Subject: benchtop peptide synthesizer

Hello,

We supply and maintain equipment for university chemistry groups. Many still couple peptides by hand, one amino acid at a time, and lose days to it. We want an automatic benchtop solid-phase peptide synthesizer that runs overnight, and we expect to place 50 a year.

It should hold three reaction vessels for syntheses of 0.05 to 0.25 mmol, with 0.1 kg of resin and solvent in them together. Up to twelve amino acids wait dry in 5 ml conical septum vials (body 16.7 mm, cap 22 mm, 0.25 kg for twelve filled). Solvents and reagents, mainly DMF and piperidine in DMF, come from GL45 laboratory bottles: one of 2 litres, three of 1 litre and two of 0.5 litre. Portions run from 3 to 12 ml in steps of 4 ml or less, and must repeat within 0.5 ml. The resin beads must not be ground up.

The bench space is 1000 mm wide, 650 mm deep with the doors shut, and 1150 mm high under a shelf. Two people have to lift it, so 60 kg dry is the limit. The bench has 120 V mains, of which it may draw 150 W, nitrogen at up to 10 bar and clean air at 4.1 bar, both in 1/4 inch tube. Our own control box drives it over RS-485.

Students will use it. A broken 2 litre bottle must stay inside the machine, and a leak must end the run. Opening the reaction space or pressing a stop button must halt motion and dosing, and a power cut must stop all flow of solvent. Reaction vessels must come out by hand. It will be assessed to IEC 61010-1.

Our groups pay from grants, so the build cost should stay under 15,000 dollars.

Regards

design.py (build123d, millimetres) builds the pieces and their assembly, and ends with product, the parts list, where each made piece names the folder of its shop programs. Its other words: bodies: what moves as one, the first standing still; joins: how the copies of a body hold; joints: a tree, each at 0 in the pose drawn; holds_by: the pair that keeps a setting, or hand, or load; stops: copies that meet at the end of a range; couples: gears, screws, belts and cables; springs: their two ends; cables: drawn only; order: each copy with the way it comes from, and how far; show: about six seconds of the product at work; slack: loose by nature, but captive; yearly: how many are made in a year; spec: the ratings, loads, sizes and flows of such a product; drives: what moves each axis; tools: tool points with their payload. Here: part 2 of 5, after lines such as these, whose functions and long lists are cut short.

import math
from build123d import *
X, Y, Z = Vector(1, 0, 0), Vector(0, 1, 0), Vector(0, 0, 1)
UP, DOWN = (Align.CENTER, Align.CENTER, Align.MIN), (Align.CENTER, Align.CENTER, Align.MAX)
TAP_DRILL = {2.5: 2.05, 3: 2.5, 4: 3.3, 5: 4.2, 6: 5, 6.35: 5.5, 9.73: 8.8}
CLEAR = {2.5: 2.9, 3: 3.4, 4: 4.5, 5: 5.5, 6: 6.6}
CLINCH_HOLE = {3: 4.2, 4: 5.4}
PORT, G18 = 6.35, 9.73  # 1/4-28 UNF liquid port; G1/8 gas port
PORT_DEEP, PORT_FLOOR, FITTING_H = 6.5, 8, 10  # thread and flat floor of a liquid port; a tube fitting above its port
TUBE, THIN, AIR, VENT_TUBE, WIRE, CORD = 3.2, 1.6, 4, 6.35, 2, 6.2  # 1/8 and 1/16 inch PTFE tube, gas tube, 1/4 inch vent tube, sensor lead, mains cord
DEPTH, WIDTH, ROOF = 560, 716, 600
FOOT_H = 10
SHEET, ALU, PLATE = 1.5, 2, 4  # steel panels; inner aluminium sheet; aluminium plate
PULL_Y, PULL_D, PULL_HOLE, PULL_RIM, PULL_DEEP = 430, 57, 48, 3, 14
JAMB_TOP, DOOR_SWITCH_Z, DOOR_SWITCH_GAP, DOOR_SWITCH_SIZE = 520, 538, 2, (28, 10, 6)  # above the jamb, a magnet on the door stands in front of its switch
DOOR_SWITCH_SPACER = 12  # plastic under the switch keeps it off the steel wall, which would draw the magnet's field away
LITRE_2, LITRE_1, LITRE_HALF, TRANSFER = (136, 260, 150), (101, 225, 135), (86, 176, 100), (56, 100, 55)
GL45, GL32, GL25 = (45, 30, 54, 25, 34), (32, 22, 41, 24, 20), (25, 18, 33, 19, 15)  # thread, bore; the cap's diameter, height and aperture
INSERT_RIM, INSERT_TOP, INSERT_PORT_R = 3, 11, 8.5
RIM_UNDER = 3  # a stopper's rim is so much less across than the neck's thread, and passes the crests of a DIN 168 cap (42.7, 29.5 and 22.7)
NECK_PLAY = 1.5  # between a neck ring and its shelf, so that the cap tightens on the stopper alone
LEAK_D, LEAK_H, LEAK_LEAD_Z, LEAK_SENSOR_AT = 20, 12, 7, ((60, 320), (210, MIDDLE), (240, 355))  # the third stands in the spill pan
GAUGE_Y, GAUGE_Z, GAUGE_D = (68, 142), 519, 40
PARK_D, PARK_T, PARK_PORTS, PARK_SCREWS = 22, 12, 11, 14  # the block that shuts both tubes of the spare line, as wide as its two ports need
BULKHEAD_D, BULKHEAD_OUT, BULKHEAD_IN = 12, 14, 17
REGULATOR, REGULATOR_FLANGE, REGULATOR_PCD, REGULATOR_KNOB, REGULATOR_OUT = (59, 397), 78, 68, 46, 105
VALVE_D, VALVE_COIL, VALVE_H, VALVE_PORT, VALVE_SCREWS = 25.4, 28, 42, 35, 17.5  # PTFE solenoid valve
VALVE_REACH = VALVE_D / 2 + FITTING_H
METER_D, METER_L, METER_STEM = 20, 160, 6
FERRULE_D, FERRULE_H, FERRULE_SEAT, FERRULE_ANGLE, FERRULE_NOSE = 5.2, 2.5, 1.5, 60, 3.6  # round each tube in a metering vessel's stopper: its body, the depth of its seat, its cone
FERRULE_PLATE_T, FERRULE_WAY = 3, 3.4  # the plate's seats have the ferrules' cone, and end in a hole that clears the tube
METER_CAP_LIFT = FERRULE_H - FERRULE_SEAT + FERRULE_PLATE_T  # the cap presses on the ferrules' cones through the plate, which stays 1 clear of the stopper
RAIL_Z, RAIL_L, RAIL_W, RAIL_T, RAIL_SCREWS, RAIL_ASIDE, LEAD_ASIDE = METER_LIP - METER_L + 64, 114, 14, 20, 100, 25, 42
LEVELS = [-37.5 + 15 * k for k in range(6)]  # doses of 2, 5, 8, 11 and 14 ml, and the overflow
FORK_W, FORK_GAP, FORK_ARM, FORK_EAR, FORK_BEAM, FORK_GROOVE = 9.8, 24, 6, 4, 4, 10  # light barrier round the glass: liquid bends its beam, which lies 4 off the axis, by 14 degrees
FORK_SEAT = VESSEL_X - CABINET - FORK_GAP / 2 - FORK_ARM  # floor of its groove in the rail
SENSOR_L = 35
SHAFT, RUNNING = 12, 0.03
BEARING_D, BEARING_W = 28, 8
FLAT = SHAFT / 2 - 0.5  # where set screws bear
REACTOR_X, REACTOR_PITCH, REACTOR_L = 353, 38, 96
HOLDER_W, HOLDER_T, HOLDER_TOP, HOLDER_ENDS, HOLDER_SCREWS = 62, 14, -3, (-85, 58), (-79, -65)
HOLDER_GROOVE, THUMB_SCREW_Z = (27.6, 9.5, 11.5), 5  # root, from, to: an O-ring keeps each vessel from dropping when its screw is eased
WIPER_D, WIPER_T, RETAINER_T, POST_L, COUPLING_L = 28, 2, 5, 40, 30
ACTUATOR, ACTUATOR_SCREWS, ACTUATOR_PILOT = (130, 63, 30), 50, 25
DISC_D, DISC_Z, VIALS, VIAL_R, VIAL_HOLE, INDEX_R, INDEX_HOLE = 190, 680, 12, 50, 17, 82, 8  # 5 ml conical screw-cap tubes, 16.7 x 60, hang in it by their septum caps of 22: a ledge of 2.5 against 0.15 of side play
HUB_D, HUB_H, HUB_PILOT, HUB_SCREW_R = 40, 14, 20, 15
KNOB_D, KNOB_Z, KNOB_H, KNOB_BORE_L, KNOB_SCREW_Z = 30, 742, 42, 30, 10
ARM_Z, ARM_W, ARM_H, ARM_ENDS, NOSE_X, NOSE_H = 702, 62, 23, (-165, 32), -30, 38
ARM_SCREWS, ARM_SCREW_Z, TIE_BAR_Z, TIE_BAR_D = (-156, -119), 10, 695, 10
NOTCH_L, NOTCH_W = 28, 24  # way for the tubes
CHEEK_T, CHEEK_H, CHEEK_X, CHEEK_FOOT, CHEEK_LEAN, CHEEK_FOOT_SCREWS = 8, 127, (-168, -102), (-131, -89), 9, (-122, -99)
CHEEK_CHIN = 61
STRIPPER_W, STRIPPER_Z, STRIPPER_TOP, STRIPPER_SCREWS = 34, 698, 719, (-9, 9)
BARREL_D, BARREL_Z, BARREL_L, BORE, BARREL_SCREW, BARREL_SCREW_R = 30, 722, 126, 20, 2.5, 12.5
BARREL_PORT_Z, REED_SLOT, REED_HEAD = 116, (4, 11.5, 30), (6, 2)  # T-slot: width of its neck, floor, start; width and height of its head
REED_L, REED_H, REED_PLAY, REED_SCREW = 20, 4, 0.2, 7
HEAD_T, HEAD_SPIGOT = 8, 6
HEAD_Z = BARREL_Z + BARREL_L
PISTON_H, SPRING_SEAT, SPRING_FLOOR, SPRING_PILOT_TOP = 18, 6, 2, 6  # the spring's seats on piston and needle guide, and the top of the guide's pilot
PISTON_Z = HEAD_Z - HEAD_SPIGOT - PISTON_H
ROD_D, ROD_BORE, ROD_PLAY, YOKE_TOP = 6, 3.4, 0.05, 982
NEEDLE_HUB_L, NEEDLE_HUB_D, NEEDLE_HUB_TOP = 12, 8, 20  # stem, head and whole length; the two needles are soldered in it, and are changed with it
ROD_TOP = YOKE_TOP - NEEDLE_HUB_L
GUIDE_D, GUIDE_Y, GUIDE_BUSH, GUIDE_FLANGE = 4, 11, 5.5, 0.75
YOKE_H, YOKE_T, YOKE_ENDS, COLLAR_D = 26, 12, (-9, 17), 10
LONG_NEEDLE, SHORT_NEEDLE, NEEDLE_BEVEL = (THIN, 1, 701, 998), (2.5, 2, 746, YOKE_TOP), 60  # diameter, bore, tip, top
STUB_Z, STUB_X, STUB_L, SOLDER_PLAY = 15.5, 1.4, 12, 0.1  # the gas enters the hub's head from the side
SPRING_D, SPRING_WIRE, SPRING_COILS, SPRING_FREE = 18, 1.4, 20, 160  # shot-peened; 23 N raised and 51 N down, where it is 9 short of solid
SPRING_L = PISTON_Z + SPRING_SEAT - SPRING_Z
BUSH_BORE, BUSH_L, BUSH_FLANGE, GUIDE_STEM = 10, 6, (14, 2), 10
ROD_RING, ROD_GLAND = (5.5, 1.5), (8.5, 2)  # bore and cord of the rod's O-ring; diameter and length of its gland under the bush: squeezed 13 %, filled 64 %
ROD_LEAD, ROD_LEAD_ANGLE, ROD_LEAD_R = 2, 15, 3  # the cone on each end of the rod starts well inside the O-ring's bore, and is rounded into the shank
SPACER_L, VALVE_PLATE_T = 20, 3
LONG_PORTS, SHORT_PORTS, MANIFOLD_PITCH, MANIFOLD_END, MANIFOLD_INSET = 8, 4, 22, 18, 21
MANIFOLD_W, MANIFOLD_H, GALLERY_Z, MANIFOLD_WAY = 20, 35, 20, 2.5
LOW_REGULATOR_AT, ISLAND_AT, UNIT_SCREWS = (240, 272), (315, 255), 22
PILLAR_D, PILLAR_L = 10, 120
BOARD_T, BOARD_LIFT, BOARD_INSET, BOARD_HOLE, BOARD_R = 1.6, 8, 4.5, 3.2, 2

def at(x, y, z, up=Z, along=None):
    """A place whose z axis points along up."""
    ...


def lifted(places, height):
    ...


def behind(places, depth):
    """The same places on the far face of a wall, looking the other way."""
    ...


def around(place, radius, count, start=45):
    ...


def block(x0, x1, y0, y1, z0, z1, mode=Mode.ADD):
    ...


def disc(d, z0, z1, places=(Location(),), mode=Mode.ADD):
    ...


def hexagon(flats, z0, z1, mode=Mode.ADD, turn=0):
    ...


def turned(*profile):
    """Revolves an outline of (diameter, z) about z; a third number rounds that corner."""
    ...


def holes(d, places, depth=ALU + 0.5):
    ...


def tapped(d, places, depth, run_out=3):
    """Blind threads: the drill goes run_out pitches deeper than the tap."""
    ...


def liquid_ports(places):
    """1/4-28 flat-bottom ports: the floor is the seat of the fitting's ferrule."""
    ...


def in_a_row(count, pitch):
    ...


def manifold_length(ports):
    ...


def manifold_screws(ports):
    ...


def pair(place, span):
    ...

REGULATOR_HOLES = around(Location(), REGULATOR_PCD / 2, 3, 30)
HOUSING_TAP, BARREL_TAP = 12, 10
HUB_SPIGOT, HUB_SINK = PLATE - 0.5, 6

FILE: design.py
def make_carousel_hub():
    pilot = HUB_PILOT - 0.1
    with BuildPart() as hub:
        turned((SHAFT + 1, -HUB_SPIGOT), (pilot - 1, -HUB_SPIGOT), (pilot, 0.5 - HUB_SPIGOT), (pilot, 0), (HUB_D, 0), (HUB_D, HUB_H - 0.5), (HUB_D - 1, HUB_H), (SHAFT, HUB_H), (SHAFT, 0.5 - HUB_SPIGOT))
        with Locations(*around(Pos(0, 0, HUB_H), HUB_SCREW_R, 3, 60)):
            CounterBoreHole(CLEAR[3] / 2, 3, HUB_SINK)
        disc(4, 0, HUB_D, [at(0, 0, HUB_H / 2, X)], Mode.SUBTRACT)
    return hub.part


KNOB_CROWN = (14, 6)  # top diameter and height of the cone


def make_hand_knob():
    with BuildPart() as knob:
        turned((SHAFT + 1, 0), (KNOB_D - 2, 0), (KNOB_D, 1), (KNOB_D, KNOB_H - KNOB_CROWN[1]), (KNOB_CROWN[0], KNOB_H), (0, KNOB_H), (0, KNOB_BORE_L), (SHAFT, KNOB_BORE_L), (SHAFT, 0.5))
        disc(4, 0, KNOB_D, [at(0, 0, KNOB_SCREW_Z, X)], Mode.SUBTRACT)
    return knob.part


POST_TAP = 12


def make_post(d, length):
    """A distance rod, tapped M4 at both ends."""
    with BuildPart() as post:
        turned((0, 0), (d - 1, 0), (d, 0.5), (d, length - 0.5), (d - 1, length), (0, length))
        tapped(4, [Rot(180, 0, 0), Pos(0, 0, length)], POST_TAP)
    return post.part


def make_tie_bar():
    return make_post(TIE_BAR_D, ARM_W)


def make_pillar():
    return make_post(PILLAR_D, PILLAR_L)


BARREL_HOLES = around(Rot(180, 0, 0), BARREL_SCREW_R, 4) + around(Pos(0, 0, BARREL_L), BARREL_SCREW_R, 4)
PORT_FACE = BARREL_D / 2 - 0.6  # flat seat of the air fitting


def make_barrel():
    width, floor, start = REED_SLOT
    with BuildPart() as barrel:
        turned((BORE + 0.6, 0), (BARREL_D - 0.6, 0), (BARREL_D, 0.3), (BARREL_D, BARREL_L - 0.3), (BARREL_D - 0.6, BARREL_L), (BORE + 0.6, BARREL_L), (BORE, BARREL_L - 0.8), (BORE, 0.8))
        tapped(BARREL_SCREW, BARREL_HOLES, BARREL_TAP)
        port = [at(-PORT_FACE, 0, BARREL_PORT_Z, -X)]
        disc(10, 0, 2, port, Mode.SUBTRACT)
        disc(5, -PORT_FACE, 0, port, Mode.SUBTRACT)
        with BuildSketch(Plane.XZ.offset(-floor)):
            with Locations((0, BARREL_L)):
                SlotOverall(2 * (BARREL_L - start), width, rotation=90)  # for the two reed switches
        extrude(amount=-BARREL_D, mode=Mode.SUBTRACT)
        with BuildSketch(Plane.XZ.offset(-floor)):
            with Locations((0, BARREL_L)):
                SlotOverall(2 * (BARREL_L - start) + REED_HEAD[0] - width, REED_HEAD[0], rotation=90)
        extrude(amount=-REED_HEAD[1], mode=Mode.SUBTRACT)
    return barrel.part


GUIDE_SEAT = 2  # floor under the guide rod
HEAD_GROOVE = (BORE - 2.4, -4.2, -2.1)  # O-ring groove: root, from, to
GLAND_TOP = HEAD_T - (BUSH_L - BUSH_FLANGE[1]) - 0.1  # floor of the bush's seat
GLAND_FLOOR = GLAND_TOP - ROD_GLAND[1]


def make_cylinder_head():
    """The rod's O-ring drops into its gland through the wider seat of the bush, which then shuts it in."""
    spigot, (root, z0, z1), gland, way = BORE - 0.05, HEAD_GROOVE, ROD_GLAND[0], ROD_D + 0.2
    with BuildPart() as head:
        turned((way + 1, -HEAD_SPIGOT), (spigot - 1, -HEAD_SPIGOT), (spigot, 0.5 - HEAD_SPIGOT), (spigot, z0), (root, z0), (root, z1), (spigot, z1), (spigot, 0), (BARREL_D, 0), (BARREL_D, HEAD_T - 0.3),
               (BARREL_D - 0.6, HEAD_T), (BUSH_BORE + 1, HEAD_T), (BUSH_BORE, HEAD_T - 0.5), (BUSH_BORE, GLAND_TOP), (gland + 0.6, GLAND_TOP), (gland, GLAND_TOP - 0.3), (gland, GLAND_FLOOR),
               (way, GLAND_FLOOR), (way, 0.5 - HEAD_SPIGOT))
        disc(CLEAR[BARREL_SCREW], 0, HEAD_T, around(Location(), BARREL_SCREW_R, 4), Mode.SUBTRACT)
        disc(GUIDE_D, GUIDE_SEAT, HEAD_T, [Pos(0, GUIDE_Y, 0)], Mode.SUBTRACT)
    return head.part


PISTON_GROOVE, PISTON_TOP, MAGNET_SEAT, SPRING_PILOT = (BORE - 3.4, 7.6, 10.4), 13, 10, 14.5


def make_piston():
    outside, (root, z0, z1), seat = BORE - 0.08, PISTON_GROOVE, MAGNET_SEAT - 0.1
    with BuildPart() as piston:
        turned((ROD_D, 0), (SPRING_PILOT - 1, 0), (SPRING_PILOT, 0.5), (SPRING_PILOT, SPRING_SEAT), (outside - 0.6, SPRING_SEAT), (outside, SPRING_SEAT + 0.3), (outside, z0), (root, z0), (root, z1), (outside, z1),
               (outside, PISTON_TOP - 0.3), (outside - 0.6, PISTON_TOP), (seat, PISTON_TOP), (seat, PISTON_H - 0.3), (seat - 0.6, PISTON_H), (ROD_D, PISTON_H))
    return piston.part


ROD_L, ROD_TIP = ROD_TOP - PISTON_Z, ROD_D - ROD_PLAY - 2 * ROD_LEAD * math.tan(math.radians(ROD_LEAD_ANGLE))


def make_piston_rod():
    """Cold-drawn tube, ground, and the same either way up: one cone leads it into the piston, the other through the greased O-ring."""
    shank = ROD_D - ROD_PLAY
    with BuildPart() as rod:
        turned((ROD_BORE, 0), (ROD_TIP, 0), (shank, ROD_LEAD, ROD_LEAD_R), (shank, ROD_L - ROD_LEAD, ROD_LEAD_R), (ROD_TIP, ROD_L), (ROD_BORE, ROD_L))
    return rod.part


HUB_BORES, HUB_CHAMBER = (SHORT_NEEDLE[0] + SOLDER_PLAY, THIN + SOLDER_PLAY), 17
STUB_HOLE = at(-NEEDLE_HUB_D / 2, 0, STUB_Z, -X)


def make_needle_hub():
    """The short needle ends in its chamber, and the long one passes through."""
    stem, (wide, narrow), top = ROD_D - ROD_PLAY, HUB_BORES, NEEDLE_HUB_TOP
    with BuildPart() as hub:
        turned((wide, 0), (stem - 0.6, 0), (stem, 0.3), (stem, NEEDLE_HUB_L), (NEEDLE_HUB_D, NEEDLE_HUB_L), (NEEDLE_HUB_D, top - 0.3), (NEEDLE_HUB_D - 0.6, top), (narrow, top), (narrow, HUB_CHAMBER + 0.3), (wide, HUB_CHAMBER))
        holes(narrow, [STUB_HOLE], NEEDLE_HUB_D / 2)
    return hub.part


GUIDE_L = YOKE_TOP + 2 - HEAD_Z - GUIDE_SEAT


def make_guide_rod():
    with BuildPart() as rod:
        disc(GUIDE_D - ROD_PLAY, 0, GUIDE_L)
    return rod.part


def make_depth_collar():
    with BuildPart() as collar:
        turned((GUIDE_D, 0), (COLLAR_D - 1, 0), (COLLAR_D, 0.5), (COLLAR_D, COLLAR_D - 0.5), (COLLAR_D - 1, COLLAR_D), (GUIDE_D, COLLAR_D))
        disc(3, 0, COLLAR_D, [at(0, 0, COLLAR_D / 2, Y)], Mode.SUBTRACT)
    return collar.part


NEEDLE_WAY, FUNNEL = 3, 9


def make_needle_guide():
    """Guides the needles, centres the barrel and seats the return spring."""
    stem, flange, low, top = GUIDE_STEM + 0.08, BORE - 0.1, ARM_Z - BARREL_Z, SPRING_PILOT_TOP
    with BuildPart() as guide:
        turned((NEEDLE_WAY, low), (stem - 1, low), (stem, low + 0.5), (stem, 0), (flange, 0), (flange, SPRING_FLOOR), (SPRING_PILOT, SPRING_FLOOR), (SPRING_PILOT, top), (FUNNEL, top), (NEEDLE_WAY, top - (FUNNEL - NEEDLE_WAY) / 2))
    return guide.part


def make_needle(size):
    """Its bevel passes through the axis at z = 0."""
    d, bore, tip, top = size
    with BuildPart() as needle:
        disc(d, -d, top - tip)
        Hole(bore / 2)
        split(bisect_by=Plane.XY.rotated((0, -NEEDLE_BEVEL, 0)), keep=Keep.TOP)
    return needle.part


def make_long_needle():
    return make_needle(LONG_NEEDLE)


def make_short_needle():
    return make_needle(SHORT_NEEDLE)


def make_gas_stub():
    with BuildPart() as stub:
        disc(THIN, 0, STUB_L)
        Hole(LONG_NEEDLE[1] / 2)
    return stub.part


def make_return_spring():
    with BuildPart() as spring:
        disc(SPRING_D, 0, SPRING_L)
        Hole(SPRING_D / 2 - SPRING_WIRE)
    return spring.part


PULL_MOUTH, PULL_LIP, PULL_CUP, PULL_FLOOR = 38, -1, 44, 2.5  # the fingers hook in behind the mouth


def make_door_pull():
    cup = PULL_HOLE - 0.3
    with BuildPart() as pull:
        turned((0, -PULL_DEEP), (cup - 2, -PULL_DEEP), (cup, 1 - PULL_DEEP), (cup, 0), (PULL_D, 0), (PULL_D, 1), (PULL_D - 4, PULL_RIM), (PULL_MOUTH + 2, PULL_RIM), (PULL_MOUTH, PULL_RIM - 1), (PULL_MOUTH, PULL_LIP), (PULL_CUP, PULL_LIP),
               (PULL_CUP, PULL_FLOOR - PULL_DEEP), (0, PULL_FLOOR - PULL_DEEP))
    return pull.part


def insert_outline(neck, top, spigot):
    """A PTFE stopper: its rim lies on the glass under an open screw cap, and its head, if it has one, stands in the cap's aperture."""
    thread, bore, _, _, aperture = neck
    head = [(aperture - 0.5, INSERT_RIM), (aperture - 0.5, top - 0.5), (aperture - 1.5, top)] * (top > INSERT_RIM)
    return [(0, -spigot), (bore - 2.2, -spigot), (bore - 1.2, 0.5 - spigot), (bore - 1.2, 0), (thread - RIM_UNDER, 0), (thread - RIM_UNDER, INSERT_RIM), *head, (0, top)]


def insert_ports(count):
    return around(Pos(0, 0, INSERT_TOP), INSERT_PORT_R, count, 0)


INSERT_SPIGOT = 3


def make_insert(ports):
    with BuildPart() as insert:
        turned(*insert_outline(GL45, INSERT_TOP, INSERT_SPIGOT))
        liquid_ports(insert_ports(ports))
        holes(TUBE, insert_ports(ports), INSERT_TOP + INSERT_SPIGOT)
    return insert.part


def make_bottle_insert():
    return make_insert(2)


def make_transfer_insert():
    return make_insert(3)


METER_PORTS, FERRULE_BORE, DRIP_TIP = around(Location(), 6.5, 6, 0), FERRULE_D + 0.1, 12  # each dosing tube hangs free below the stopper, so that no drop creeps to the next


def make_metering_insert():
    with BuildPart() as insert:
        turned(*insert_outline(GL32, INSERT_RIM, INSERT_SPIGOT))
        holes(FERRULE_BORE, lifted(METER_PORTS, INSERT_RIM), FERRULE_SEAT)
        holes(TUBE, METER_PORTS, INSERT_SPIGOT)
    return insert.part


def make_ferrule_plate():
    """Lies under the cap, and on nothing but the six ferrules' cones: its tapered seats close them on their tubes and press them on the stopper, each with about 50 N."""
    with BuildPart() as plate:
        disc(GL32[0] - RIM_UNDER, 0, FERRULE_PLATE_T)
        with Locations(*behind(METER_PORTS, 0)):
            CounterSinkHole(FERRULE_WAY / 2, FERRULE_D / 2, counter_sink_angle=FERRULE_ANGLE)
    return plate.part


PARK_FACE, PARK_FEET, PARK_TAP = pair(Pos(0, 0, PARK_T), PARK_PORTS), pair(Rot(180, 0, 90), PARK_SCREWS), 8


def make_parking_block():
    """Its two ports are blind."""
    with BuildPart() as park:
        turned((0, 0), (PARK_D, 0), (PARK_D, PARK_T - 0.5), (PARK_D - 1, PARK_T), (0, PARK_T))
        liquid_ports(PARK_FACE)
        tapped(3, PARK_FEET, PARK_TAP)
    return park.part


PLUG_SPIGOT, PLUG_WAY, FRIT_D, FRIT_T, FRIT_CONE, FRIT_LIP = 6, 1.6, 13, 2.5, (10, 1.8), 1
FRIT_Z, FRIT_MOUTH, FRIT_SEAT = FRIT_LIP - PLUG_SPIGOT, FRIT_D - 0.7, FRIT_D - 0.1  # the frit snaps in behind a lip


def make_vessel_plug():
    with BuildPart() as plug:
        turned(*insert_outline(GL25, INSERT_TOP, PLUG_SPIGOT))
        disc(FRIT_MOUTH, -PLUG_SPIGOT, FRIT_Z, mode=Mode.SUBTRACT)
        with Locations((0, 0, -PLUG_SPIGOT)):
            Cone(FRIT_MOUTH / 2 + 0.5, FRIT_MOUTH / 2, 0.7, align=UP, mode=Mode.SUBTRACT)
        disc(FRIT_SEAT, FRIT_Z, FRIT_Z + FRIT_T, mode=Mode.SUBTRACT)
        with Locations((0, 0, FRIT_Z + FRIT_T)):
            Cone(FRIT_CONE[0] / 2, 0, FRIT_CONE[1], align=UP, mode=Mode.SUBTRACT)  # spreads the flow over the frit
        liquid_ports([Pos(0, 0, INSERT_TOP)])
        Hole(PLUG_WAY / 2)
    return plug.part


# ================================================================ milled pieces
ARM_CORNER, NOTCH_R, NOSE_BUSH, ARM_TAP, BARREL_SINK = 2, 6, 14, 11, 6
ARM_SIDE_HOLES = {d: [at(x, k * ARM_W / 2, ARM_SCREW_Z, Y * k) for k in (-1, 1) for x in xs] for d, xs in ((4, ARM_SCREWS), (3, [x - VIAL_R for x in STRIPPER_SCREWS]))}


def arm_outline():
    rear, front = ARM_ENDS
    with BuildSketch() as outline:
        with Locations(((rear + front) / 2, 0)):
            RectangleRounded(front - rear, ARM_W, ARM_CORNER)
    return outline.sketch


def arm_notch():
    with BuildSketch() as notch:
        with Locations((ARM_ENDS[0], 0)):
            RectangleRounded(2 * NOTCH_L, NOTCH_W, NOTCH_R)
    return notch.sketch


def make_arm():
    needle = Pos(-VIAL_R, 0, 0)
    with BuildPart() as arm:
        extrude(arm_outline(), NOSE_H)
        extrude(arm_notch(), NOSE_H, mode=Mode.SUBTRACT)
        block(ARM_ENDS[0], NOSE_X, -ARM_W, ARM_W, ARM_H, NOSE_H, Mode.SUBTRACT)
        disc(NOSE_BUSH, 0, NOSE_H, mode=Mode.SUBTRACT)
        disc(BARREL_D + 0.2, BARREL_Z - ARM_Z, ARM_H, [needle], Mode.SUBTRACT)
        disc(GUIDE_STEM, 0, ARM_H, [needle], Mode.SUBTRACT)
        with Locations(*around(needle * Rot(180, 0, 0), BARREL_SCREW_R, 4)):
            CounterBoreHole(CLEAR[BARREL_SCREW] / 2, BARREL_SCREW, BARREL_SINK)
        disc(6, 0, ARM_H, [Pos(-INDEX_R, 0, 0)], Mode.SUBTRACT)  # M6 for the home sensor
        for d, places in ARM_SIDE_HOLES.items():
            tapped(d, places, ARM_TAP)
    return arm.part


CHEEK_HOLES = [(x, ARM_Z + ARM_SCREW_Z - ROOF) for x in ARM_SCREWS] + [(ARM_SCREWS[0], TIE_BAR_Z - ROOF)]
CHEEK_FOOT_HOLES = [at(x, 0, CHEEK_T / 2, -Y) for x in CHEEK_FOOT_SCREWS]


def cheek_outline():
    """x from the spindle's axis, y up from the roof."""
    (rear, front), (heel, toe), lean = CHEEK_X, CHEEK_FOOT, math.tan(math.radians(CHEEK_LEAN))
    throat, knee = (heel - CHEEK_CHIN * lean, CHEEK_CHIN), (front, (toe - front) / lean)
    with BuildSketch() as outline:
        Polygon((heel, 0), (toe, 0), knee, (front, CHEEK_H), (rear, CHEEK_H), (rear, CHEEK_CHIN), throat, align=None)
        for corner, radius in ((throat, 6), (knee, 20), ((front, CHEEK_H), 2), ((rear, CHEEK_H), 2), ((rear, CHEEK_CHIN), 2)):
            fillet(outline.vertices().sort_by_distance(corner)[0], radius)
    return outline.sketch


def make_cheek():
    with BuildPart() as cheek:
        extrude(cheek_outline(), CHEEK_T)
        holes(CLEAR[4], [Pos(x, y, 0) for x, y in CHEEK_HOLES], CHEEK_T)
        tapped(4, CHEEK_FOOT_HOLES, HOUSING_TAP)
    return cheek.part


def yoke_outline():
    with BuildSketch() as outline:
        with Locations((0, sum(YOKE_ENDS) / 2)):
            RectangleRounded(YOKE_T, YOKE_ENDS[1] - YOKE_ENDS[0], 3)
    return outline.sketch


YOKE_SCREWS = [at(0, YOKE_ENDS[0], z, -Y) for z in ((YOKE_H - NEEDLE_HUB_L) / 2, YOKE_H - NEEDLE_HUB_L / 2)]  # on the rod, and on the needles' hub


def make_yoke():
    with BuildPart() as yoke:
        extrude(yoke_outline(), YOKE_H)
        Hole(ROD_D / 2)
        holes(GUIDE_BUSH, [Pos(0, GUIDE_Y, 0)], YOKE_H)
        holes(3, YOKE_SCREWS, -YOKE_ENDS[0])
    return yoke.part


REACTORS, HOLDER_BORE = [k * REACTOR_PITCH for k in (-1, 0, 1)], GL25[0] + 0.3


def holder_outline():
    with BuildSketch() as outline:
        with Locations((sum(HOLDER_ENDS) / 2, 0)):
            RectangleRounded(HOLDER_ENDS[1] - HOLDER_ENDS[0], HOLDER_W, 8)
    return outline.sketch


def make_vessel_holder():
    with BuildPart() as holder:
        extrude(holder_outline(), HOLDER_T)
        holes(HOLDER_BORE, [Pos(x, 0, 0) for x in REACTORS], HOLDER_T)
        holes(CLEAR[4], [Pos(x, 0, 0) for x in HOLDER_SCREWS], HOLDER_T)
        disc(*HOLDER_GROOVE, [Pos(x, 0, 0) for x in REACTORS], Mode.SUBTRACT)
        disc(5, 0, HOLDER_W, [at(x, 0, THUMB_SCREW_Z, Y) for x in REACTORS], Mode.SUBTRACT)
    return holder.part


def rail_outline():
    with BuildSketch() as outline:
        RectangleRounded(RAIL_L, RAIL_W, 3)
    return outline.sketch


RAIL_TAP = 8


def make_sensor_rail():
    """Each light barrier slides into its groove from the side, and is screwed down from the chamber."""
    with BuildPart() as rail:
        extrude(rail_outline(), RAIL_T)
        for level in LEVELS:
            block(level - FORK_GROOVE / 2, level + FORK_GROOVE / 2, -RAIL_W, RAIL_W, FORK_SEAT, RAIL_T, Mode.SUBTRACT)
        tapped(3, [Pos(level, 0, FORK_SEAT) for level in LEVELS], RAIL_TAP)
        holes(CLEAR[4], pair(Location(), RAIL_SCREWS), RAIL_T)
    return rail.part


MANIFOLD_TAP = 10


def manifold_ends(ports):
    return [at(k * manifold_length(ports) / 2, 0, GALLERY_Z, X * k) for k in (-1, 1)]


def manifold_ports(ports):
    """They face the rear covers."""
    return [Pos(x, 0, MANIFOLD_H) for x in in_a_row(ports, MANIFOLD_PITCH)]


def manifold_feet(ports):
    return pair(Rot(180, 0, 0), manifold_screws(ports))


def make_manifold(ports):
    with BuildPart() as manifold:
        Box(manifold_length(ports), MANIFOLD_W, MANIFOLD_H, align=UP)
        holes(TAP_DRILL[G18], manifold_ends(ports)[:1], manifold_length(ports))  # gallery
        holes(G18, manifold_ends(ports), MANIFOLD_TAP)
        liquid_ports(manifold_ports(ports))
        holes(MANIFOLD_WAY, manifold_ports(ports), MANIFOLD_H - GALLERY_Z)
        tapped(4, manifold_feet(ports), MANIFOLD_TAP)
    return manifold.part


def make_long_manifold():
    return make_manifold(LONG_PORTS)


def make_short_manifold():
    return make_manifold(SHORT_PORTS)


# ================================================================ bought: fasteners
def shank(d, length):
    disc(d, -length, 0)
    chamfer(edges().group_by(Axis.Z)[0], 0.11 * d)


KEY = {3: 2, 4: 2.5, 5: 3}  # hexagon key of button and countersunk heads


def make_button_screw(d, length):
    with BuildPart() as screw:
        shank(d, length)
        turned((0, 0), (1.9 * d, 0), (1.9 * d, 0.1 * d), (1.55 * d, 0.4 * d, 0.6 * d), (0.8 * d, 0.55 * d), (0, 0.55 * d))
        hexagon(KEY[d], 0.2 * d, d, Mode.SUBTRACT)
    return screw.part


def make_cap_screw(d, length):
    with BuildPart() as screw:
        shank(d, length)
        disc({2.5: 4.5, 3: 5.5, 4: 7, 5: 8.5}[d], 0, d)
        chamfer(screw.edges().group_by(Axis.Z)[-1], 0.08 * d)
        hexagon({2.5: 2, 3: 2.5, 4: 3, 5: 4}[d], 0.45 * d, d, Mode.SUBTRACT)
    return screw.part


def make_countersunk_screw(d, length):
    with BuildPart() as screw:
        shank(d, length)
        turned((0, -0.62 * d), (d, -0.62 * d), (2.24 * d, 0), (0, 0))
        hexagon(KEY[d], -0.44 * d, 0, Mode.SUBTRACT)
    return screw.part


def make_set_screw(d, length):
    with BuildPart() as screw:
        shank(d, length)
        hexagon(d / 2, -d / 2, 0, Mode.SUBTRACT)
    return screw.part


def make_thumb_screw():
    with BuildPart() as screw:
        shank(5, 20)
        disc(12, 0, 5)
        disc(1, 0, 5, around(Location(), 6, 16), Mode.SUBTRACT)
    return screw.part


def make_nut(d, flats, height):
    with BuildPart() as nut:
        hexagon(flats, 0, height)
        Hole(d / 2)
    return nut.part


def make_lock_nut(d, flats, height, total):
    with BuildPart() as nut:
        hexagon(flats, 0, height)
        disc(flats - 0.5, 0, total)
        Hole(d / 2)
    return nut.part


def make_clinch_nut(d, outside, height):
    with BuildPart() as nut:
        turned((d, -0.9), (CLINCH_HOLE[d], -0.9), (CLINCH_HOLE[d], 0), (outside, 0), (outside, height), (d, height))
    return nut.part


def make_stud(length):
    with BuildPart() as stud:
        turned((0, 0), (4, 0), (4, length - 0.5), (3.1, length), (0, length))
    return stud.part


def make_board_standoff():
    with BuildPart() as standoff:
        disc(CLINCH_HOLE[3], 0, ALU + BOARD_LIFT)
        Hole(3 / 2)
    return standoff.part


def standoff_body(length):
    """7 across flats, with turned ends."""
    turned((0, 0), (7.14, 0), (8.26, 0.56), (8.26, length - 0.56), (7.14, length), (0, length))
    hexagon(7, 0, length, Mode.INTERSECT, 30)


def make_plate_spacer():
    with BuildPart() as spacer:
        standoff_body(SPACER_L)
        Hole(4 / 2)
    return spacer.part


def make_actuator_post():
    with BuildPart() as post:
        standoff_body(POST_L)
        disc(4, POST_L - 8, POST_L, mode=Mode.SUBTRACT)
        turned((0, 0), (3.09, 0), (3.09, -1.05), (4, -1.05), (4, -7.58), (3.16, -8), (0, -8))
    return post.part


FOOT_NUT_D, FOOT_NUT_H = 9, 7.5


def make_foot():
    """Moulded round its nut; z = 0 lies on the base."""
    with BuildPart() as foot:
        turned((FOOT_NUT_D, 0), (20, 0), (17, FOOT_H, 1.1), (0, FOOT_H), (0, FOOT_NUT_H), (FOOT_NUT_D, FOOT_NUT_H))
    return foot.part


def make_grommet(size):
    """Its four barbed fingers snap in behind the sheet."""
    hole, bore, flange = size
    with BuildPart() as grommet:
        turned((bore, 2, 0.6), (flange, 2, 0.8), (flange, 0), (hole - 0.1, 0), (hole - 0.1, -SHEET - 0.1), (hole + 0.7, -SHEET - 0.1), (hole - 0.6, -6), (hole - 2, -6), (hole - 2, 0.5), (bore, 0.5))
        with Locations(Pos(0, 0, 0), Rot(0, 0, 90)):
            Box(flange, 2, 6, align=DOWN, mode=Mode.SUBTRACT)
    return grommet.part


def make_ring(outside, bore, height):
    with BuildPart() as ring:
        disc(outside, 0, height)
        if bore:
            Hole(bore / 2)
    return ring.part


def make_cable_tie(bore):
    with BuildPart() as tie:
        disc(bore + 2, -1.25, 1.25)
        block(bore / 2, bore / 2 + 4.5, -2.3, 2.3, -2, 2)
        Hole(bore / 2)
    return tie.part


CLIP_D, CLIP_W, CLIP_T, CLIP_HOLE, CLIP_REACH, CLIP_END = 6, 10, 1.2, 4.4, 11, 16
CLIP_AXIS, CLIP_LEGS = CLIP_D / 2 + CLIP_T, 2 * CLIP_T


def make_cord_clip():
    """A P-clip, drawn closed: the cord runs along y, and the stud stands at +x."""
    cord = [at(0, 0, CLIP_AXIS, Y)]
    with BuildPart() as clip:
        block(0, CLIP_END, -CLIP_W / 2, CLIP_W / 2, 0, CLIP_LEGS)
        fillet(clip.edges().filter_by(Axis.Z).group_by(Axis.X)[-1], 0.4 * CLIP_W)
        disc(2 * CLIP_AXIS, -CLIP_W / 2, CLIP_W / 2, cord)
        disc(CLIP_D, -CLIP_W, CLIP_W, cord, Mode.SUBTRACT)
        holes(CLIP_HOLE, [Pos(CLIP_REACH, 0, CLIP_LEGS)], CLIP_LEGS)
    return clip.part


# ================================================================ bought: bearings and seals
def make_outer_ring():
    """With its two seals, which lie a little below its faces."""
    with BuildPart() as ring:
        turned((17.3, 0.4), (23.6, 0.4), (23.6, 0), (BEARING_D - 0.6, 0), (BEARING_D, 0.3), (BEARING_D, BEARING_W - 0.3), (BEARING_D - 0.6, BEARING_W), (23.6, BEARING_W), (23.6, BEARING_W - 0.4), (17.3, BEARING_W - 0.4))
    return ring.part


def make_flanged_bush(bore, outside, length, flange, t=1):
    with BuildPart() as bush:
        turned((bore, t - length), (outside - 0.6, t - length), (outside, t + 0.6 - length), (outside, 0), (flange, 0), (flange, t), (bore + 0.6, t), (bore, t - 0.3))
    return bush.part


def make_o_ring(bore, cord):
    with BuildPart() as ring:
        Torus((bore + cord) / 2, cord / 2)
    return ring.part


# ================================================================ bought: glass
def make_bottle(size):
    """Laboratory bottle with a GL45 neck; z = 0 is its lip."""
    (d, height, straight), (thread, bore, _, _, _), wall = size, GL45, 2.5 + size[0] / 136
    low, shoulder, neck = -height, straight - height, -34
    with BuildPart() as bottle:
        turned((0, low), (d, low, d / 10), (d, shoulder, d * 0.3), (bore + 9, neck, 4), (bore + 9, -20), (thread, -20), (thread, 0), (bore, 0), (bore, neck), (d - 2 * wall, shoulder - 1, d * 0.27), (d - 2 * wall, low + 4, d / 12), (0, low + 4))
    return bottle.part


def neck_ring(neck, cap_lift=0):
    """The outside of a neck that hangs in a shelf, from under its ring up to the lip."""
    thread, bore, _, cap, _ = neck
    under = 2 * INSERT_RIM + cap_lift - cap - SHEET - NECK_PLAY
    return [(bore + 6, under - 3), (thread + 7, under - 3, 1), (thread + 7, under), (thread, under), (thread, 0), (bore, 0)]


def make_transfer_vessel():
    """Its dip tube ends in the point of its cone; z = 0 is its lip."""
    (d, height, straight), bore = TRANSFER, GL45[1]
    shoulder, cone = straight - height, 24 - height
    with BuildPart() as vessel:
        turned((0, -height), (8, -height), (d, cone, 8), (d, shoulder, 12), (bore + 6, -30), *neck_ring(GL45), (bore, -31), (d - 6, shoulder - 1, 10), (d - 6, cone + 1, 6), (5, 3 - height), (0, 3 - height))
    return vessel.part

def make_metering_vessel():
    """With a GL32 neck and a drain stem; z = 0 is its lip."""
    bore, cone = GL32[1], 19 - METER_L
    with BuildPart() as vessel:
        turned((bore, -25), (METER_D - 4, -33), (METER_D - 4, cone), (2, 11 - METER_L), (2, -METER_L), (METER_STEM, -METER_L), (METER_STEM, 10 - METER_L), (METER_D, cone - 1, 3), (METER_D, -34), (bore + 6, -26), *neck_ring(GL32, METER_CAP_LIFT))
    return vessel.part


def make_reaction_vessel():
    thread, neck, bore = GL25[0], GL25[1], GL25[0] - 4
    with BuildPart() as vessel:
        turned((neck, 0), (thread, 0), (thread, REACTOR_L), (neck, REACTOR_L), (neck, REACTOR_L - 14), (bore, REACTOR_L - 17), (bore, 17), (neck, 14))
    return vessel.part


def make_stem_union():
    """z = 0 is the end of the glass."""
    with BuildPart() as union:
        turned((METER_STEM, 8), (11, 8), (11, 1), (8, -1), (8, -7), (TUBE, -7), (TUBE, 0), (METER_STEM, 0))
    return union.part


def make_screw_cap(neck):
    """Open cap; z = 0 is the lip of the glass."""
    thread, _, d, height, aperture = neck
    top = 2 * INSERT_RIM
    with BuildPart() as cap:
        turned((thread, top - height), (d, top - height), (d, top, 1.5), (aperture, top), (aperture, INSERT_RIM), (thread, INSERT_RIM))
        disc(2, top - height + 4, top, around(Location(), d / 2 + 0.3, 24), Mode.SUBTRACT)
    return cap.part


# ================================================================ bought: fittings, valves and actuator
FITTING_THREAD, FITTING_GAP, NOSE_D, CHECK_H = 5, 1, 5, 24


def make_tube_fitting(height=FITTING_H, bore=TUBE):
    """Its ferrule bears on the port's floor while its head is still clear; z = 0 is the port's mouth. The check valve has the same outside, but longer."""
    with BuildPart() as fitting:
        turned((0, -PORT_FLOOR), (NOSE_D, -PORT_FLOOR), (NOSE_D, -FITTING_THREAD), (PORT, 0.7 - FITTING_THREAD), (PORT, FITTING_GAP), (7, FITTING_GAP), (7, height), (0, height))
        hexagon(8, FITTING_GAP, FITTING_GAP + 4)
        holes(bore, [Pos(0, 0, height)], height + PORT_FLOOR)
        if bore < TUBE:
            holes(TUBE, [Pos(0, 0, height)], FITTING_H)
    return fitting.part


ORIFICE, ORIFICE_L = 0.1, 0.5


def make_flow_restrictor():
    with BuildPart() as restrictor:
        add(make_tube_fitting(CHECK_H, THIN))
        disc(THIN, 0, ORIFICE_L)
        Hole(ORIFICE / 2)
    return restrictor.part


def make_ferrule():
    """As tightened: its seat has closed its nose into the tube."""
    nose = FERRULE_H + (FERRULE_D - FERRULE_NOSE) / 2 / math.tan(math.radians(FERRULE_ANGLE / 2))
    with BuildPart() as ferrule:
        turned((TUBE, 0), (FERRULE_D, 0), (FERRULE_D, FERRULE_H), (FERRULE_NOSE, nose), (TUBE - 0.1, nose), (TUBE, FERRULE_H))
    return ferrule.part


THIN_NUT_D, UNION_L, UNION_X, ELBOW_Z, ELBOW_L = 6, 16, 6, 2, 12


def make_needle_elbow():
    """z = 0 is the end of the needle; the tube leaves along -x."""
    branch = [at(0, 0, ELBOW_Z, -X)]
    with BuildPart() as elbow:
        disc(THIN_NUT_D, -7, ELBOW_Z + 3.5)
        disc(THIN_NUT_D - 1, 0, ELBOW_L, branch)
        disc(THIN_NUT_D, ELBOW_L - 6, ELBOW_L, branch)
        disc(THIN, -7, 0, mode=Mode.SUBTRACT)
        disc(THIN - 0.4, 0, ELBOW_Z + 1, mode=Mode.SUBTRACT)
        disc(THIN, 0, ELBOW_L, branch, Mode.SUBTRACT)
    return elbow.part


def make_needle_union():
    with BuildPart() as union:
        turned((THIN, 0), (THIN_NUT_D, 0), (THIN_NUT_D, 6), (THIN_NUT_D - 1, 6), (THIN_NUT_D - 1, UNION_L - 6), (THIN_NUT_D, UNION_L - 6), (THIN_NUT_D, UNION_L), (THIN, UNION_L))
    return union.part


PUSH_IN_H, RELIEF_H, ELBOW_H, BARB_L = 16, 30, 4.5, 10


def make_push_in(height, tube=AIR):
    """G1/8 stud for a tube; the relief valve has the same outside, but longer."""
    with BuildPart() as fitting:
        shank(G18, 6)
        hexagon(13, 0, 5)
        disc(tube + 6, 0, height - 2)
        disc(tube + 4, 0, height)
        Hole(tube / 2)
    return fitting.part


def make_end_plug():
    with BuildPart() as plug:
        shank(G18, 6)
        hexagon(13, 0, 5)
    return plug.part


def make_barb():
    """A swivel elbow, whose orifice sets the needle's speed; the barb points along x."""
    stem = [at(0, 0, ELBOW_H, X)]
    with BuildPart() as barb:
        shank(5, 4)
        hexagon(7, 0, 2 * ELBOW_H - 1)
        disc(2.4, 0, BARB_L, stem)
        disc(3.2, BARB_L - 3, BARB_L - 1.5, stem)
        disc(1.5, -4, ELBOW_H + 1, mode=Mode.SUBTRACT)
        disc(0.3, 0, BARB_L, stem, Mode.SUBTRACT)
    return barb.part


def make_bulkhead(inside):
    """For 1/4 inch tube outside, and for the tube named inside."""
    with BuildPart() as union:
        shank(BULKHEAD_D, BULKHEAD_IN)
        hexagon(14, 0, 5)
        disc(12, 0, BULKHEAD_OUT - 2.5)
        disc(10, 0, BULKHEAD_OUT)
        disc(6.5, -1, BULKHEAD_OUT, mode=Mode.SUBTRACT)
        Hole(inside / 2)
    return union.part


VALVE_NECK = 18  # thread between coil and head


def make_valve_coil():
    with BuildPart() as coil:
        disc(VALVE_D, 0, VALVE_COIL)
        chamfer(coil.edges().group_by(Axis.Z)[0], 0.5)
        disc(3, 0, 6, pair(Location(), VALVE_SCREWS), Mode.SUBTRACT)
        disc(VALVE_NECK, VALVE_COIL - 6, VALVE_COIL, mode=Mode.SUBTRACT)
    return coil.part


def make_valve_head(common=None):
    """With its tube fittings; a three-way valve has a common port, for the tube named."""
    ports = [at(0, 0, VALVE_PORT, X * k) for k in (-1, 1)]
    with BuildPart() as head:
        disc(VALVE_D, VALVE_COIL, VALVE_H)
        disc(VALVE_NECK, VALVE_COIL - 5, VALVE_COIL)
        disc(8, 0, VALVE_REACH, ports)
        if common:
            disc(8, VALVE_H, VALVE_H + FITTING_H)
            disc(1.5, VALVE_PORT, VALVE_H, mode=Mode.SUBTRACT)
            disc(common, VALVE_H, VALVE_H + FITTING_H, mode=Mode.SUBTRACT)
        disc(1.5, 0, VALVE_REACH, ports, Mode.SUBTRACT)
        disc(TUBE, VALVE_REACH - FITTING_H, VALVE_REACH, ports, Mode.SUBTRACT)
    return head.part


REGULATOR_T, REGULATOR_NECK, REGULATOR_IN = 8, 58, 52
REGULATOR_PORTS = {"in": (11, 11), "gauge": (-11, 11), "out": (11, -11)}


def make_regulator_body():
    with BuildPart() as body:
        turned((0, 12 - REGULATOR_IN), (50, 12 - REGULATOR_IN, 2), (50, 0), (REGULATOR_FLANGE, 0), (REGULATOR_FLANGE, REGULATOR_T, 2), (54, REGULATOR_T), (REGULATOR_KNOB + 2, REGULATOR_T + 12), (REGULATOR_KNOB - 2, REGULATOR_NECK), (0, REGULATOR_NECK))
        disc(10, -REGULATOR_IN, 0, [Pos(*p) for p in REGULATOR_PORTS.values()])
        disc(AIR, -REGULATOR_IN, 10 - REGULATOR_IN, [Pos(*p) for p in REGULATOR_PORTS.values()], Mode.SUBTRACT)
        holes(CLEAR[4], REGULATOR_HOLES, REGULATOR_T)
    return body.part


def make_regulator_knob():
    with BuildPart() as knob:
        turned((0, REGULATOR_NECK), (REGULATOR_KNOB, REGULATOR_NECK, 1), (REGULATOR_KNOB, REGULATOR_OUT, 3), (0, REGULATOR_OUT))
        disc(4, REGULATOR_NECK + 10, REGULATOR_OUT, around(Location(), REGULATOR_KNOB / 2 + 1, 18), Mode.SUBTRACT)
    return knob.part


UNIT_H = 48  # top of the ports on the small regulator and the air valves
LOW_PORTS = {"in": (-20, 0), "out": (20, 0)}
ISLAND_PORTS = {"supply": (-28, 0), "upright": (-12, 11), "inverted": (2, 11), "needle": (-12, -11)}
ISLAND_COILS = ((36, 15), (36, 7), (36, -11))  # the 5/3 has two, the 3/2 one


def make_unit_ports(ports, tubes):
    disc(9, 0, UNIT_H, [Pos(*p) for p in ports.values()])
    for port, tube in zip(ports.values(), tubes):
        disc(tube, UNIT_H - 10, UNIT_H, [Pos(*port)], Mode.SUBTRACT)
    disc(3, 0, 6, pair(Location(), UNIT_SCREWS), Mode.SUBTRACT)


def make_low_regulator():
    with BuildPart() as regulator:
        Box(52, 32, 24, align=UP)
        fillet(regulator.edges().filter_by(Axis.Z), 3)
        turned((0, 24), (28, 24), (24, 38), (20, 38), (20, 54, 2), (0, 54))
        make_unit_ports(LOW_PORTS, (TUBE, AIR))
    return regulator.part


def make_air_valves():
    with BuildPart() as island:
        block(-35, 20, -22, 22, 0, 15)
        for y in (-11, 11):
            block(-20, 14, y - 9, y + 9, 15, 38)
        for x, y in ISLAND_COILS:
            block(14, x, y - 3.5, y + 3.5, 16, 42)
        make_unit_ports(ISLAND_PORTS, [AIR] * 4)
    return island.part


GAUGE_BACK, GAUGE_STEM = 24, 42


def make_gauge_case():
    with BuildPart() as case:
        turned((AIR, -GAUGE_STEM), (10, -GAUGE_STEM), (10, -GAUGE_BACK), (GAUGE_D, -GAUGE_BACK, 2), (GAUGE_D, 0), (GAUGE_D + 4, 0), (GAUGE_D + 4, 5, 2), (GAUGE_D - 4, 5), (GAUGE_D - 4, 1), (2, 1), (2, -3), (0, -3), (0, 10 - GAUGE_STEM), (AIR, 10 - GAUGE_STEM))
    return case.part


def make_gauge_dial():
    with BuildPart() as dial:
        with BuildSketch(Plane.XY.offset(1)):
            Circle(GAUGE_D / 2 - 2)
            Circle(1, mode=Mode.SUBTRACT)
            with PolarLocations(GAUGE_D * 0.37, 11, -45, 270, endpoint=True):
                Rectangle(3.5, 0.7, mode=Mode.SUBTRACT)
        extrude(amount=0.5)
    return dial.part


def make_gauge_pointer():
    with BuildPart() as pointer:
        with BuildSketch(Plane.XY.offset(1.5)):
            Circle(2.2)
            Polygon((-1.1, -8), (1.1, -8), (0.3, 14), (-0.3, 14), align=None, rotation=135)
        extrude(amount=0.6)
        disc(2, -3, 1.5)
    return pointer.part


def make_gauge_window():
    with BuildPart() as window:
        disc(GAUGE_D - 4, 3.5, 4.5)
    return window.part


def make_gauge_clamp():
    with BuildPart() as clamp:
        block(-7, 7, -23, 23, -GAUGE_BACK - 1.5, -SHEET)
        block(-7, 7, -21.5, 21.5, -GAUGE_BACK, 0, Mode.SUBTRACT)
        Hole(5.1)
    return clamp.part


ACTUATOR_SHAFT, ACTUATOR_OUT, ACTUATOR_NOSE = 10, 22, 12
ACTUATOR_PORTS = [(x, ACTUATOR[0] / 2 + ACTUATOR_NOSE, ACTUATOR[2] / 2) for x in (-16, 16)]
ACTUATOR_SWITCHES = [(22, y, ACTUATOR[2] + 3) for y in (-40, 40)]


def make_actuator_case():
    """Its mounting face is z = 0, and the shaft points to -z."""
    length, width, thick = ACTUATOR
    with BuildPart() as case:
        Box(width, length, thick, align=UP)
        chamfer(case.edges().filter_by(Axis.Y), 2)
        disc(ACTUATOR_PILOT, -3, 0)
        disc(10, 0, ACTUATOR_NOSE, [at(x, length / 2, z, Y) for x, _, z in ACTUATOR_PORTS])  # meter-out throttles with push-in ports
        disc(AIR, -10, 0, [at(*p, Y) for p in ACTUATOR_PORTS], Mode.SUBTRACT)
        stops = [at(x, -length / 2, z, -Y) for x, _, z in ACTUATOR_PORTS]
        disc(13, 0, 4, stops)
        disc(8, 0, 14, stops)  # stop screws for 0 and 180 degrees
        for x, y, z in ACTUATOR_SWITCHES:
            block(x - 2, x + 2, y - 11, y + 11, thick, z)
        disc(ACTUATOR_SHAFT + 0.1, -3, thick - 3, mode=Mode.SUBTRACT)
        holes(CLEAR[5], pair(Rot(0, 0, 90), ACTUATOR_SCREWS), thick)
    return case.part


def make_actuator_shaft():
    with BuildPart() as shaft:
        disc(ACTUATOR_SHAFT, -ACTUATOR_OUT, ACTUATOR[2] - 3.1)
        chamfer(shaft.edges().group_by(Axis.Z)[0], 0.5)
        block(-ACTUATOR_SHAFT, 0.5 - ACTUATOR_SHAFT / 2, -5, 5, -ACTUATOR_OUT, -6, Mode.SUBTRACT)
    return shaft.part


COUPLING_SCREWS = ((6, FLAT), (COUPLING_L - 6, ACTUATOR_SHAFT / 2 - 0.5))  # z, and the flat that it bears on


def make_coupling():
    with BuildPart() as coupling:
        turned((SHAFT, 0), (25, 0), (25, 11), (24, 11), (24, 19), (25, 19), (25, COUPLING_L), (ACTUATOR_SHAFT, COUPLING_L), (ACTUATOR_SHAFT, COUPLING_L / 2), (SHAFT, COUPLING_L / 2))
        disc(4, 0, 13, [at(0, 0, z, -X) for z, _ in COUPLING_SCREWS], Mode.SUBTRACT)
    return coupling.part


# ================================================================ bought: sensors and fuse
def make_photo_sensor():
    """M6; it looks along -z from z = 0."""
    with BuildPart() as sensor:
        disc(6, 0, SENSOR_L)
        chamfer(sensor.edges().group_by(Axis.Z)[-1], 0.6)
        disc(4, 0, 0.3, mode=Mode.SUBTRACT)
    return sensor.part


FORK_END = RAIL_W / 2 - 1


def make_level_sensor():
    """A fork light barrier, about its screw: the glass stands at -y, and the lead leaves at +y."""
    half, glass, top = FORK_W / 2, -RAIL_ASIDE, FORK_GAP + 2 * FORK_ARM
    with BuildPart() as sensor:
        block(-half, half, glass - 1, -FORK_END, 0, top)
        block(-half, half, glass - 1, glass + FORK_GAP / 2, FORK_ARM, top - FORK_ARM, Mode.SUBTRACT)
        block(-half, half, -FORK_END, FORK_END, 0, FORK_EAR)
        holes(CLEAR[3], [Pos(0, 0, FORK_EAR)], FORK_EAR)
        disc(2, FORK_ARM - 0.5, top - FORK_ARM + 0.5, [Pos(0, glass + FORK_BEAM, 0)], Mode.SUBTRACT)  # windows of sender and receiver
    return sensor.part


def make_leak_sensor():
    """It stands on two ribs; liquid that creeps in between them draws the light out of its prism. The lead leaves at +x."""
    with BuildPart() as sensor:
        turned((0, 0), (LEAK_D, 0), (LEAK_D, LEAK_H, 2), (0, LEAK_H))
        Box(LEAK_D, LEAK_D / 2, 0.5, align=UP, mode=Mode.SUBTRACT)
        disc(2 * WIRE, 0, LEAK_D / 2 + 4, [at(0, 0, LEAK_LEAD_Z, X)])
    return sensor.part


def make_cylinder_switch():
    """Its grub screw bears on the slot's floor, and lifts its shoulders against the lips; z = 0 is that floor."""
    neck, (head, high) = REED_SLOT[0] - REED_PLAY, REED_HEAD
    with BuildPart() as switch:
        block(-REED_L / 2, REED_L / 2, -neck / 2, neck / 2, REED_PLAY, REED_H)
        block(-REED_L / 2, REED_L / 2, (REED_PLAY - head) / 2, (head - REED_PLAY) / 2, REED_PLAY, high)
        holes(2, [Pos(REED_SCREW, 0, REED_H)], REED_H)
    return switch.part


def make_reed_switch(length, width, height):
    with BuildPart() as switch:
        Box(length, width, height, align=UP)
        chamfer(switch.edges().group_by(Axis.Z)[-1], 0.4)
    return switch.part


def make_switch_spacer():
    with BuildPart() as spacer:
        Box(*DOOR_SWITCH_SIZE[:2], DOOR_SWITCH_SPACER, align=UP)
    return spacer.part


FUSE_BACK = 32


def make_fuse_holder():
    with BuildPart() as holder:
        turned((0, -FUSE_BACK + 6), (10, -FUSE_BACK + 6), (10, -10), (BULKHEAD_D, -10), (BULKHEAD_D, 0), (15.5, 0), (15.5, 3), (12, 3), (12, 9, 1), (0, 9))
        for x in (-3.5, 3.5):
            block(x - 0.4, x + 0.4, -2.4, 2.4, -FUSE_BACK, -20)
        block(-0.6, 0.6, -6, 6, 7.5, 9, Mode.SUBTRACT)
    return holder.part


# ================================================================ bought: units as sold


STEPPER_S = 42.3  # side of the square flange
STEPPER_L = 48  # body length behind the flange's face
STEPPER_P = 31  # pitch of the four screw holes
STEPPER_HOLE = 3  # screw hole: thread's diameter (NEMA 8 to 17, tapped) or through hole (23, 34)
STEPPER_DEEP = 4.5  # depth of the screw hole
STEPPER_PILOT = 22  # centring boss's diameter
STEPPER_PH = 2  # centring boss's height
STEPPER_D = 5  # shaft diameter
STEPPER_SL = 24  # shaft's length from the flange's face
STEPPER_FLAT = 4.5  # from the flat, or the keyway's floor, to the shaft's far side; equal to D if round
STEPPER_CUT = 5  # width of the flat or keyway
STEPPER_CL = 15  # length of the flat or keyway from the shaft's end
STEPPER_FRONT = 8  # front end cap's thickness
STEPPER_REAR = 9  # rear end cap's thickness
STEPPER_CH = 4.5  # chamfer of the four corners
STEPPER_WIRE = 1.2  # lead's outer diameter


def stepper_helper(top, tall):
    """A length of the body behind the flange."""
    with BuildPart() as body:
        with Locations((0, 0, top - tall / 2)):
            Box(STEPPER_S, STEPPER_S, tall)
        chamfer(body.edges().filter_by(Axis.Z), STEPPER_CH)
    return body.part


def make_stepper_caps():
    with BuildPart() as caps:
        with Locations((0, 0, -STEPPER_FRONT / 2)):
            Box(STEPPER_S, STEPPER_S, STEPPER_FRONT)
        chamfer(caps.edges().filter_by(Axis.Z), STEPPER_CH)
        with Locations((0, 0, STEPPER_PH / 2)):
            Cylinder(STEPPER_PILOT / 2, STEPPER_PH)
        with Locations((0, 0, STEPPER_PH)):
            Hole(STEPPER_D / 2 + 0.1, STEPPER_PH + STEPPER_FRONT - 1)
            CounterBoreHole(STEPPER_D / 2 + 0.1, STEPPER_D * 0.9, 0.6, STEPPER_PH + 1)  # shallow recess in front of the bearing
        with Locations(*[(x, y, 0) for x in (-STEPPER_P / 2, STEPPER_P / 2) for y in (-STEPPER_P / 2, STEPPER_P / 2)]):
            Hole(STEPPER_HOLE / 2, STEPPER_DEEP)
        add(stepper_helper(STEPPER_REAR - STEPPER_L, STEPPER_REAR))
        with Locations((0, -STEPPER_S / 2, STEPPER_REAR * 0.6 - STEPPER_L)):
            Box(4 * STEPPER_WIRE + 1.5, 4, STEPPER_WIRE + 1.5, mode=Mode.SUBTRACT)  # where the leads come out
        with Locations(*[(x, y, -STEPPER_L + 0.6) for x in (-STEPPER_P / 2, STEPPER_P / 2) for y in (-STEPPER_P / 2, STEPPER_P / 2)]):
            Cylinder((STEPPER_S - STEPPER_P) / 4, 1.2, mode=Mode.SUBTRACT)  # the case screws' heads lie in these
    return caps.part


def make_stepper_stator():
    return stepper_helper(-STEPPER_FRONT, STEPPER_L - STEPPER_FRONT - STEPPER_REAR)


def make_stepper_shaft():
    low = 1.2 - STEPPER_FRONT
    with BuildPart() as shaft:
        with Locations((0, 0, (STEPPER_SL + low) / 2)):
            Cylinder(STEPPER_D / 2, STEPPER_SL - low)
        chamfer(shaft.edges().group_by(Axis.Z)[-1], 0.06 * STEPPER_D)
        if STEPPER_FLAT < STEPPER_D:
            with Locations((0, STEPPER_FLAT - STEPPER_D / 2, STEPPER_SL - STEPPER_CL / 2)):
                Box(STEPPER_CUT, STEPPER_D, STEPPER_CL, align=(Align.CENTER, Align.MIN, Align.CENTER), mode=Mode.SUBTRACT)
    return shaft.part


def make_stepper_leads():
    with BuildPart() as leads:  # the first 12 mm of about 300
        with Locations(*[Location((k * STEPPER_WIRE * 1.05, -STEPPER_S / 2 - 5, STEPPER_REAR * 0.6 - STEPPER_L), (90, 0, 0)) for k in (-1.5, -0.5, 0.5, 1.5)]):
            Cylinder(STEPPER_WIRE / 2, 14)
    return leads.part


PINION_TEETH = 20  # teeth
PINION_OD = 12.22  # diameter over the teeth
PINION_DEPTH = 0.75  # groove depth
PINION_TOP = 1.3  # groove width at the mouth
PINION_BOT = 1.12  # groove width at the bottom
PINION_ROUND = 0.5  # groove corner radius
PINION_FACE = 7  # width between the flanges
PINION_FD = 16  # flange diameter
PINION_FT = 1  # flange thickness
PINION_HUB = 16  # hub diameter
PINION_HUBL = 7  # hub length
PINION_L = 16  # length overall
PINION_BORE = 5  # bore, H8
PINION_SCREW = 3  # set screw thread
PINION_SCREWL = 5  # set screw length
PINION_SOCKET = 1.5  # hexagon key across flats


def make_pinion_pulley():
    with BuildSketch() as groove:
        Polygon((0.3, PINION_TOP / 2), (-PINION_DEPTH, PINION_BOT / 2), (-PINION_DEPTH, -PINION_BOT / 2), (0.3, -PINION_TOP / 2), align=None)
        fillet(groove.vertices().sort_by(Axis.X)[:2], PINION_ROUND)
    with BuildPart() as pulley:
        with Locations((0, 0, PINION_HUBL)):
            Cylinder(PINION_OD / 2 - PINION_DEPTH - 0.4, PINION_L - PINION_HUBL, align=(Align.CENTER, Align.CENTER, Align.MIN))
        with Locations((0, 0, PINION_HUBL), (0, 0, PINION_L - PINION_FT)):
            Cylinder(PINION_FD / 2, PINION_FT, align=(Align.CENTER, Align.CENTER, Align.MIN))
        Cylinder(PINION_HUB / 2, PINION_HUBL, align=(Align.CENTER, Align.CENTER, Align.MIN))
        Cylinder(PINION_BORE / 2, 3 * PINION_L, mode=Mode.SUBTRACT)
        for turn in (0, 90):  # threaded holes for the set screws
            with Locations(Location((0, 0, PINION_HUBL / 2), (0, 0, turn)) * Location((0, 0, 0), (0, 90, 0))):
                Cylinder(PINION_SCREW / 2 + 0.03, PINION_HUB, align=(Align.CENTER, Align.CENTER, Align.MIN), mode=Mode.SUBTRACT)
        with BuildSketch(Plane.XY.offset(PINION_HUBL + PINION_FT)):
            Circle(PINION_OD / 2)
            Circle(PINION_OD / 2 - PINION_DEPTH - 0.4, mode=Mode.SUBTRACT)
            with PolarLocations(PINION_OD / 2, PINION_TEETH, 180 / PINION_TEETH):
                add(groove.sketch, mode=Mode.SUBTRACT)
        extrude(amount=PINION_FACE)
    return pulley.part


def make_pinion_set_screws():
    with BuildPart() as screws:
        for turn, start in ((0, PINION_BORE / 2), (90, STEPPER_FLAT - STEPPER_D / 2)):  # one bears on the shaft's flat
            with BuildSketch(Plane(Location((0, 0, PINION_HUBL / 2), (0, 0, turn)) * Location((start, 0, 0), (0, 90, 0)))):
                Circle(PINION_SCREW / 2)
            extrude(amount=PINION_SCREWL)
            with BuildSketch(Plane(Location((0, 0, PINION_HUBL / 2), (0, 0, turn)) * Location((start + PINION_SCREWL, 0, 0), (0, 90, 0)))):
                RegularPolygon(PINION_SOCKET / 2, 6, major_radius=False)
            extrude(amount=-PINION_SCREWL / 2, mode=Mode.SUBTRACT)
    return screws.part


WHEEL_TEETH = 60  # teeth
WHEEL_OD = 37.69  # diameter over the teeth
WHEEL_DEPTH = 0.75  # groove depth
WHEEL_TOP = 1.3  # groove width at the mouth
WHEEL_BOT = 1.12  # groove width at the bottom
WHEEL_ROUND = 0.5  # groove corner radius
WHEEL_FACE = 7  # width between the flanges
WHEEL_FD = 42  # flange diameter
WHEEL_FT = 1  # flange thickness
WHEEL_HUB = 20  # hub diameter
WHEEL_HUBL = 7  # hub length
WHEEL_L = 16  # length overall
WHEEL_BORE = 8  # bore, H8
WHEEL_SCREW = 4  # set screw thread
WHEEL_SCREWL = 5  # set screw length
WHEEL_SOCKET = 2  # hexagon key across flats
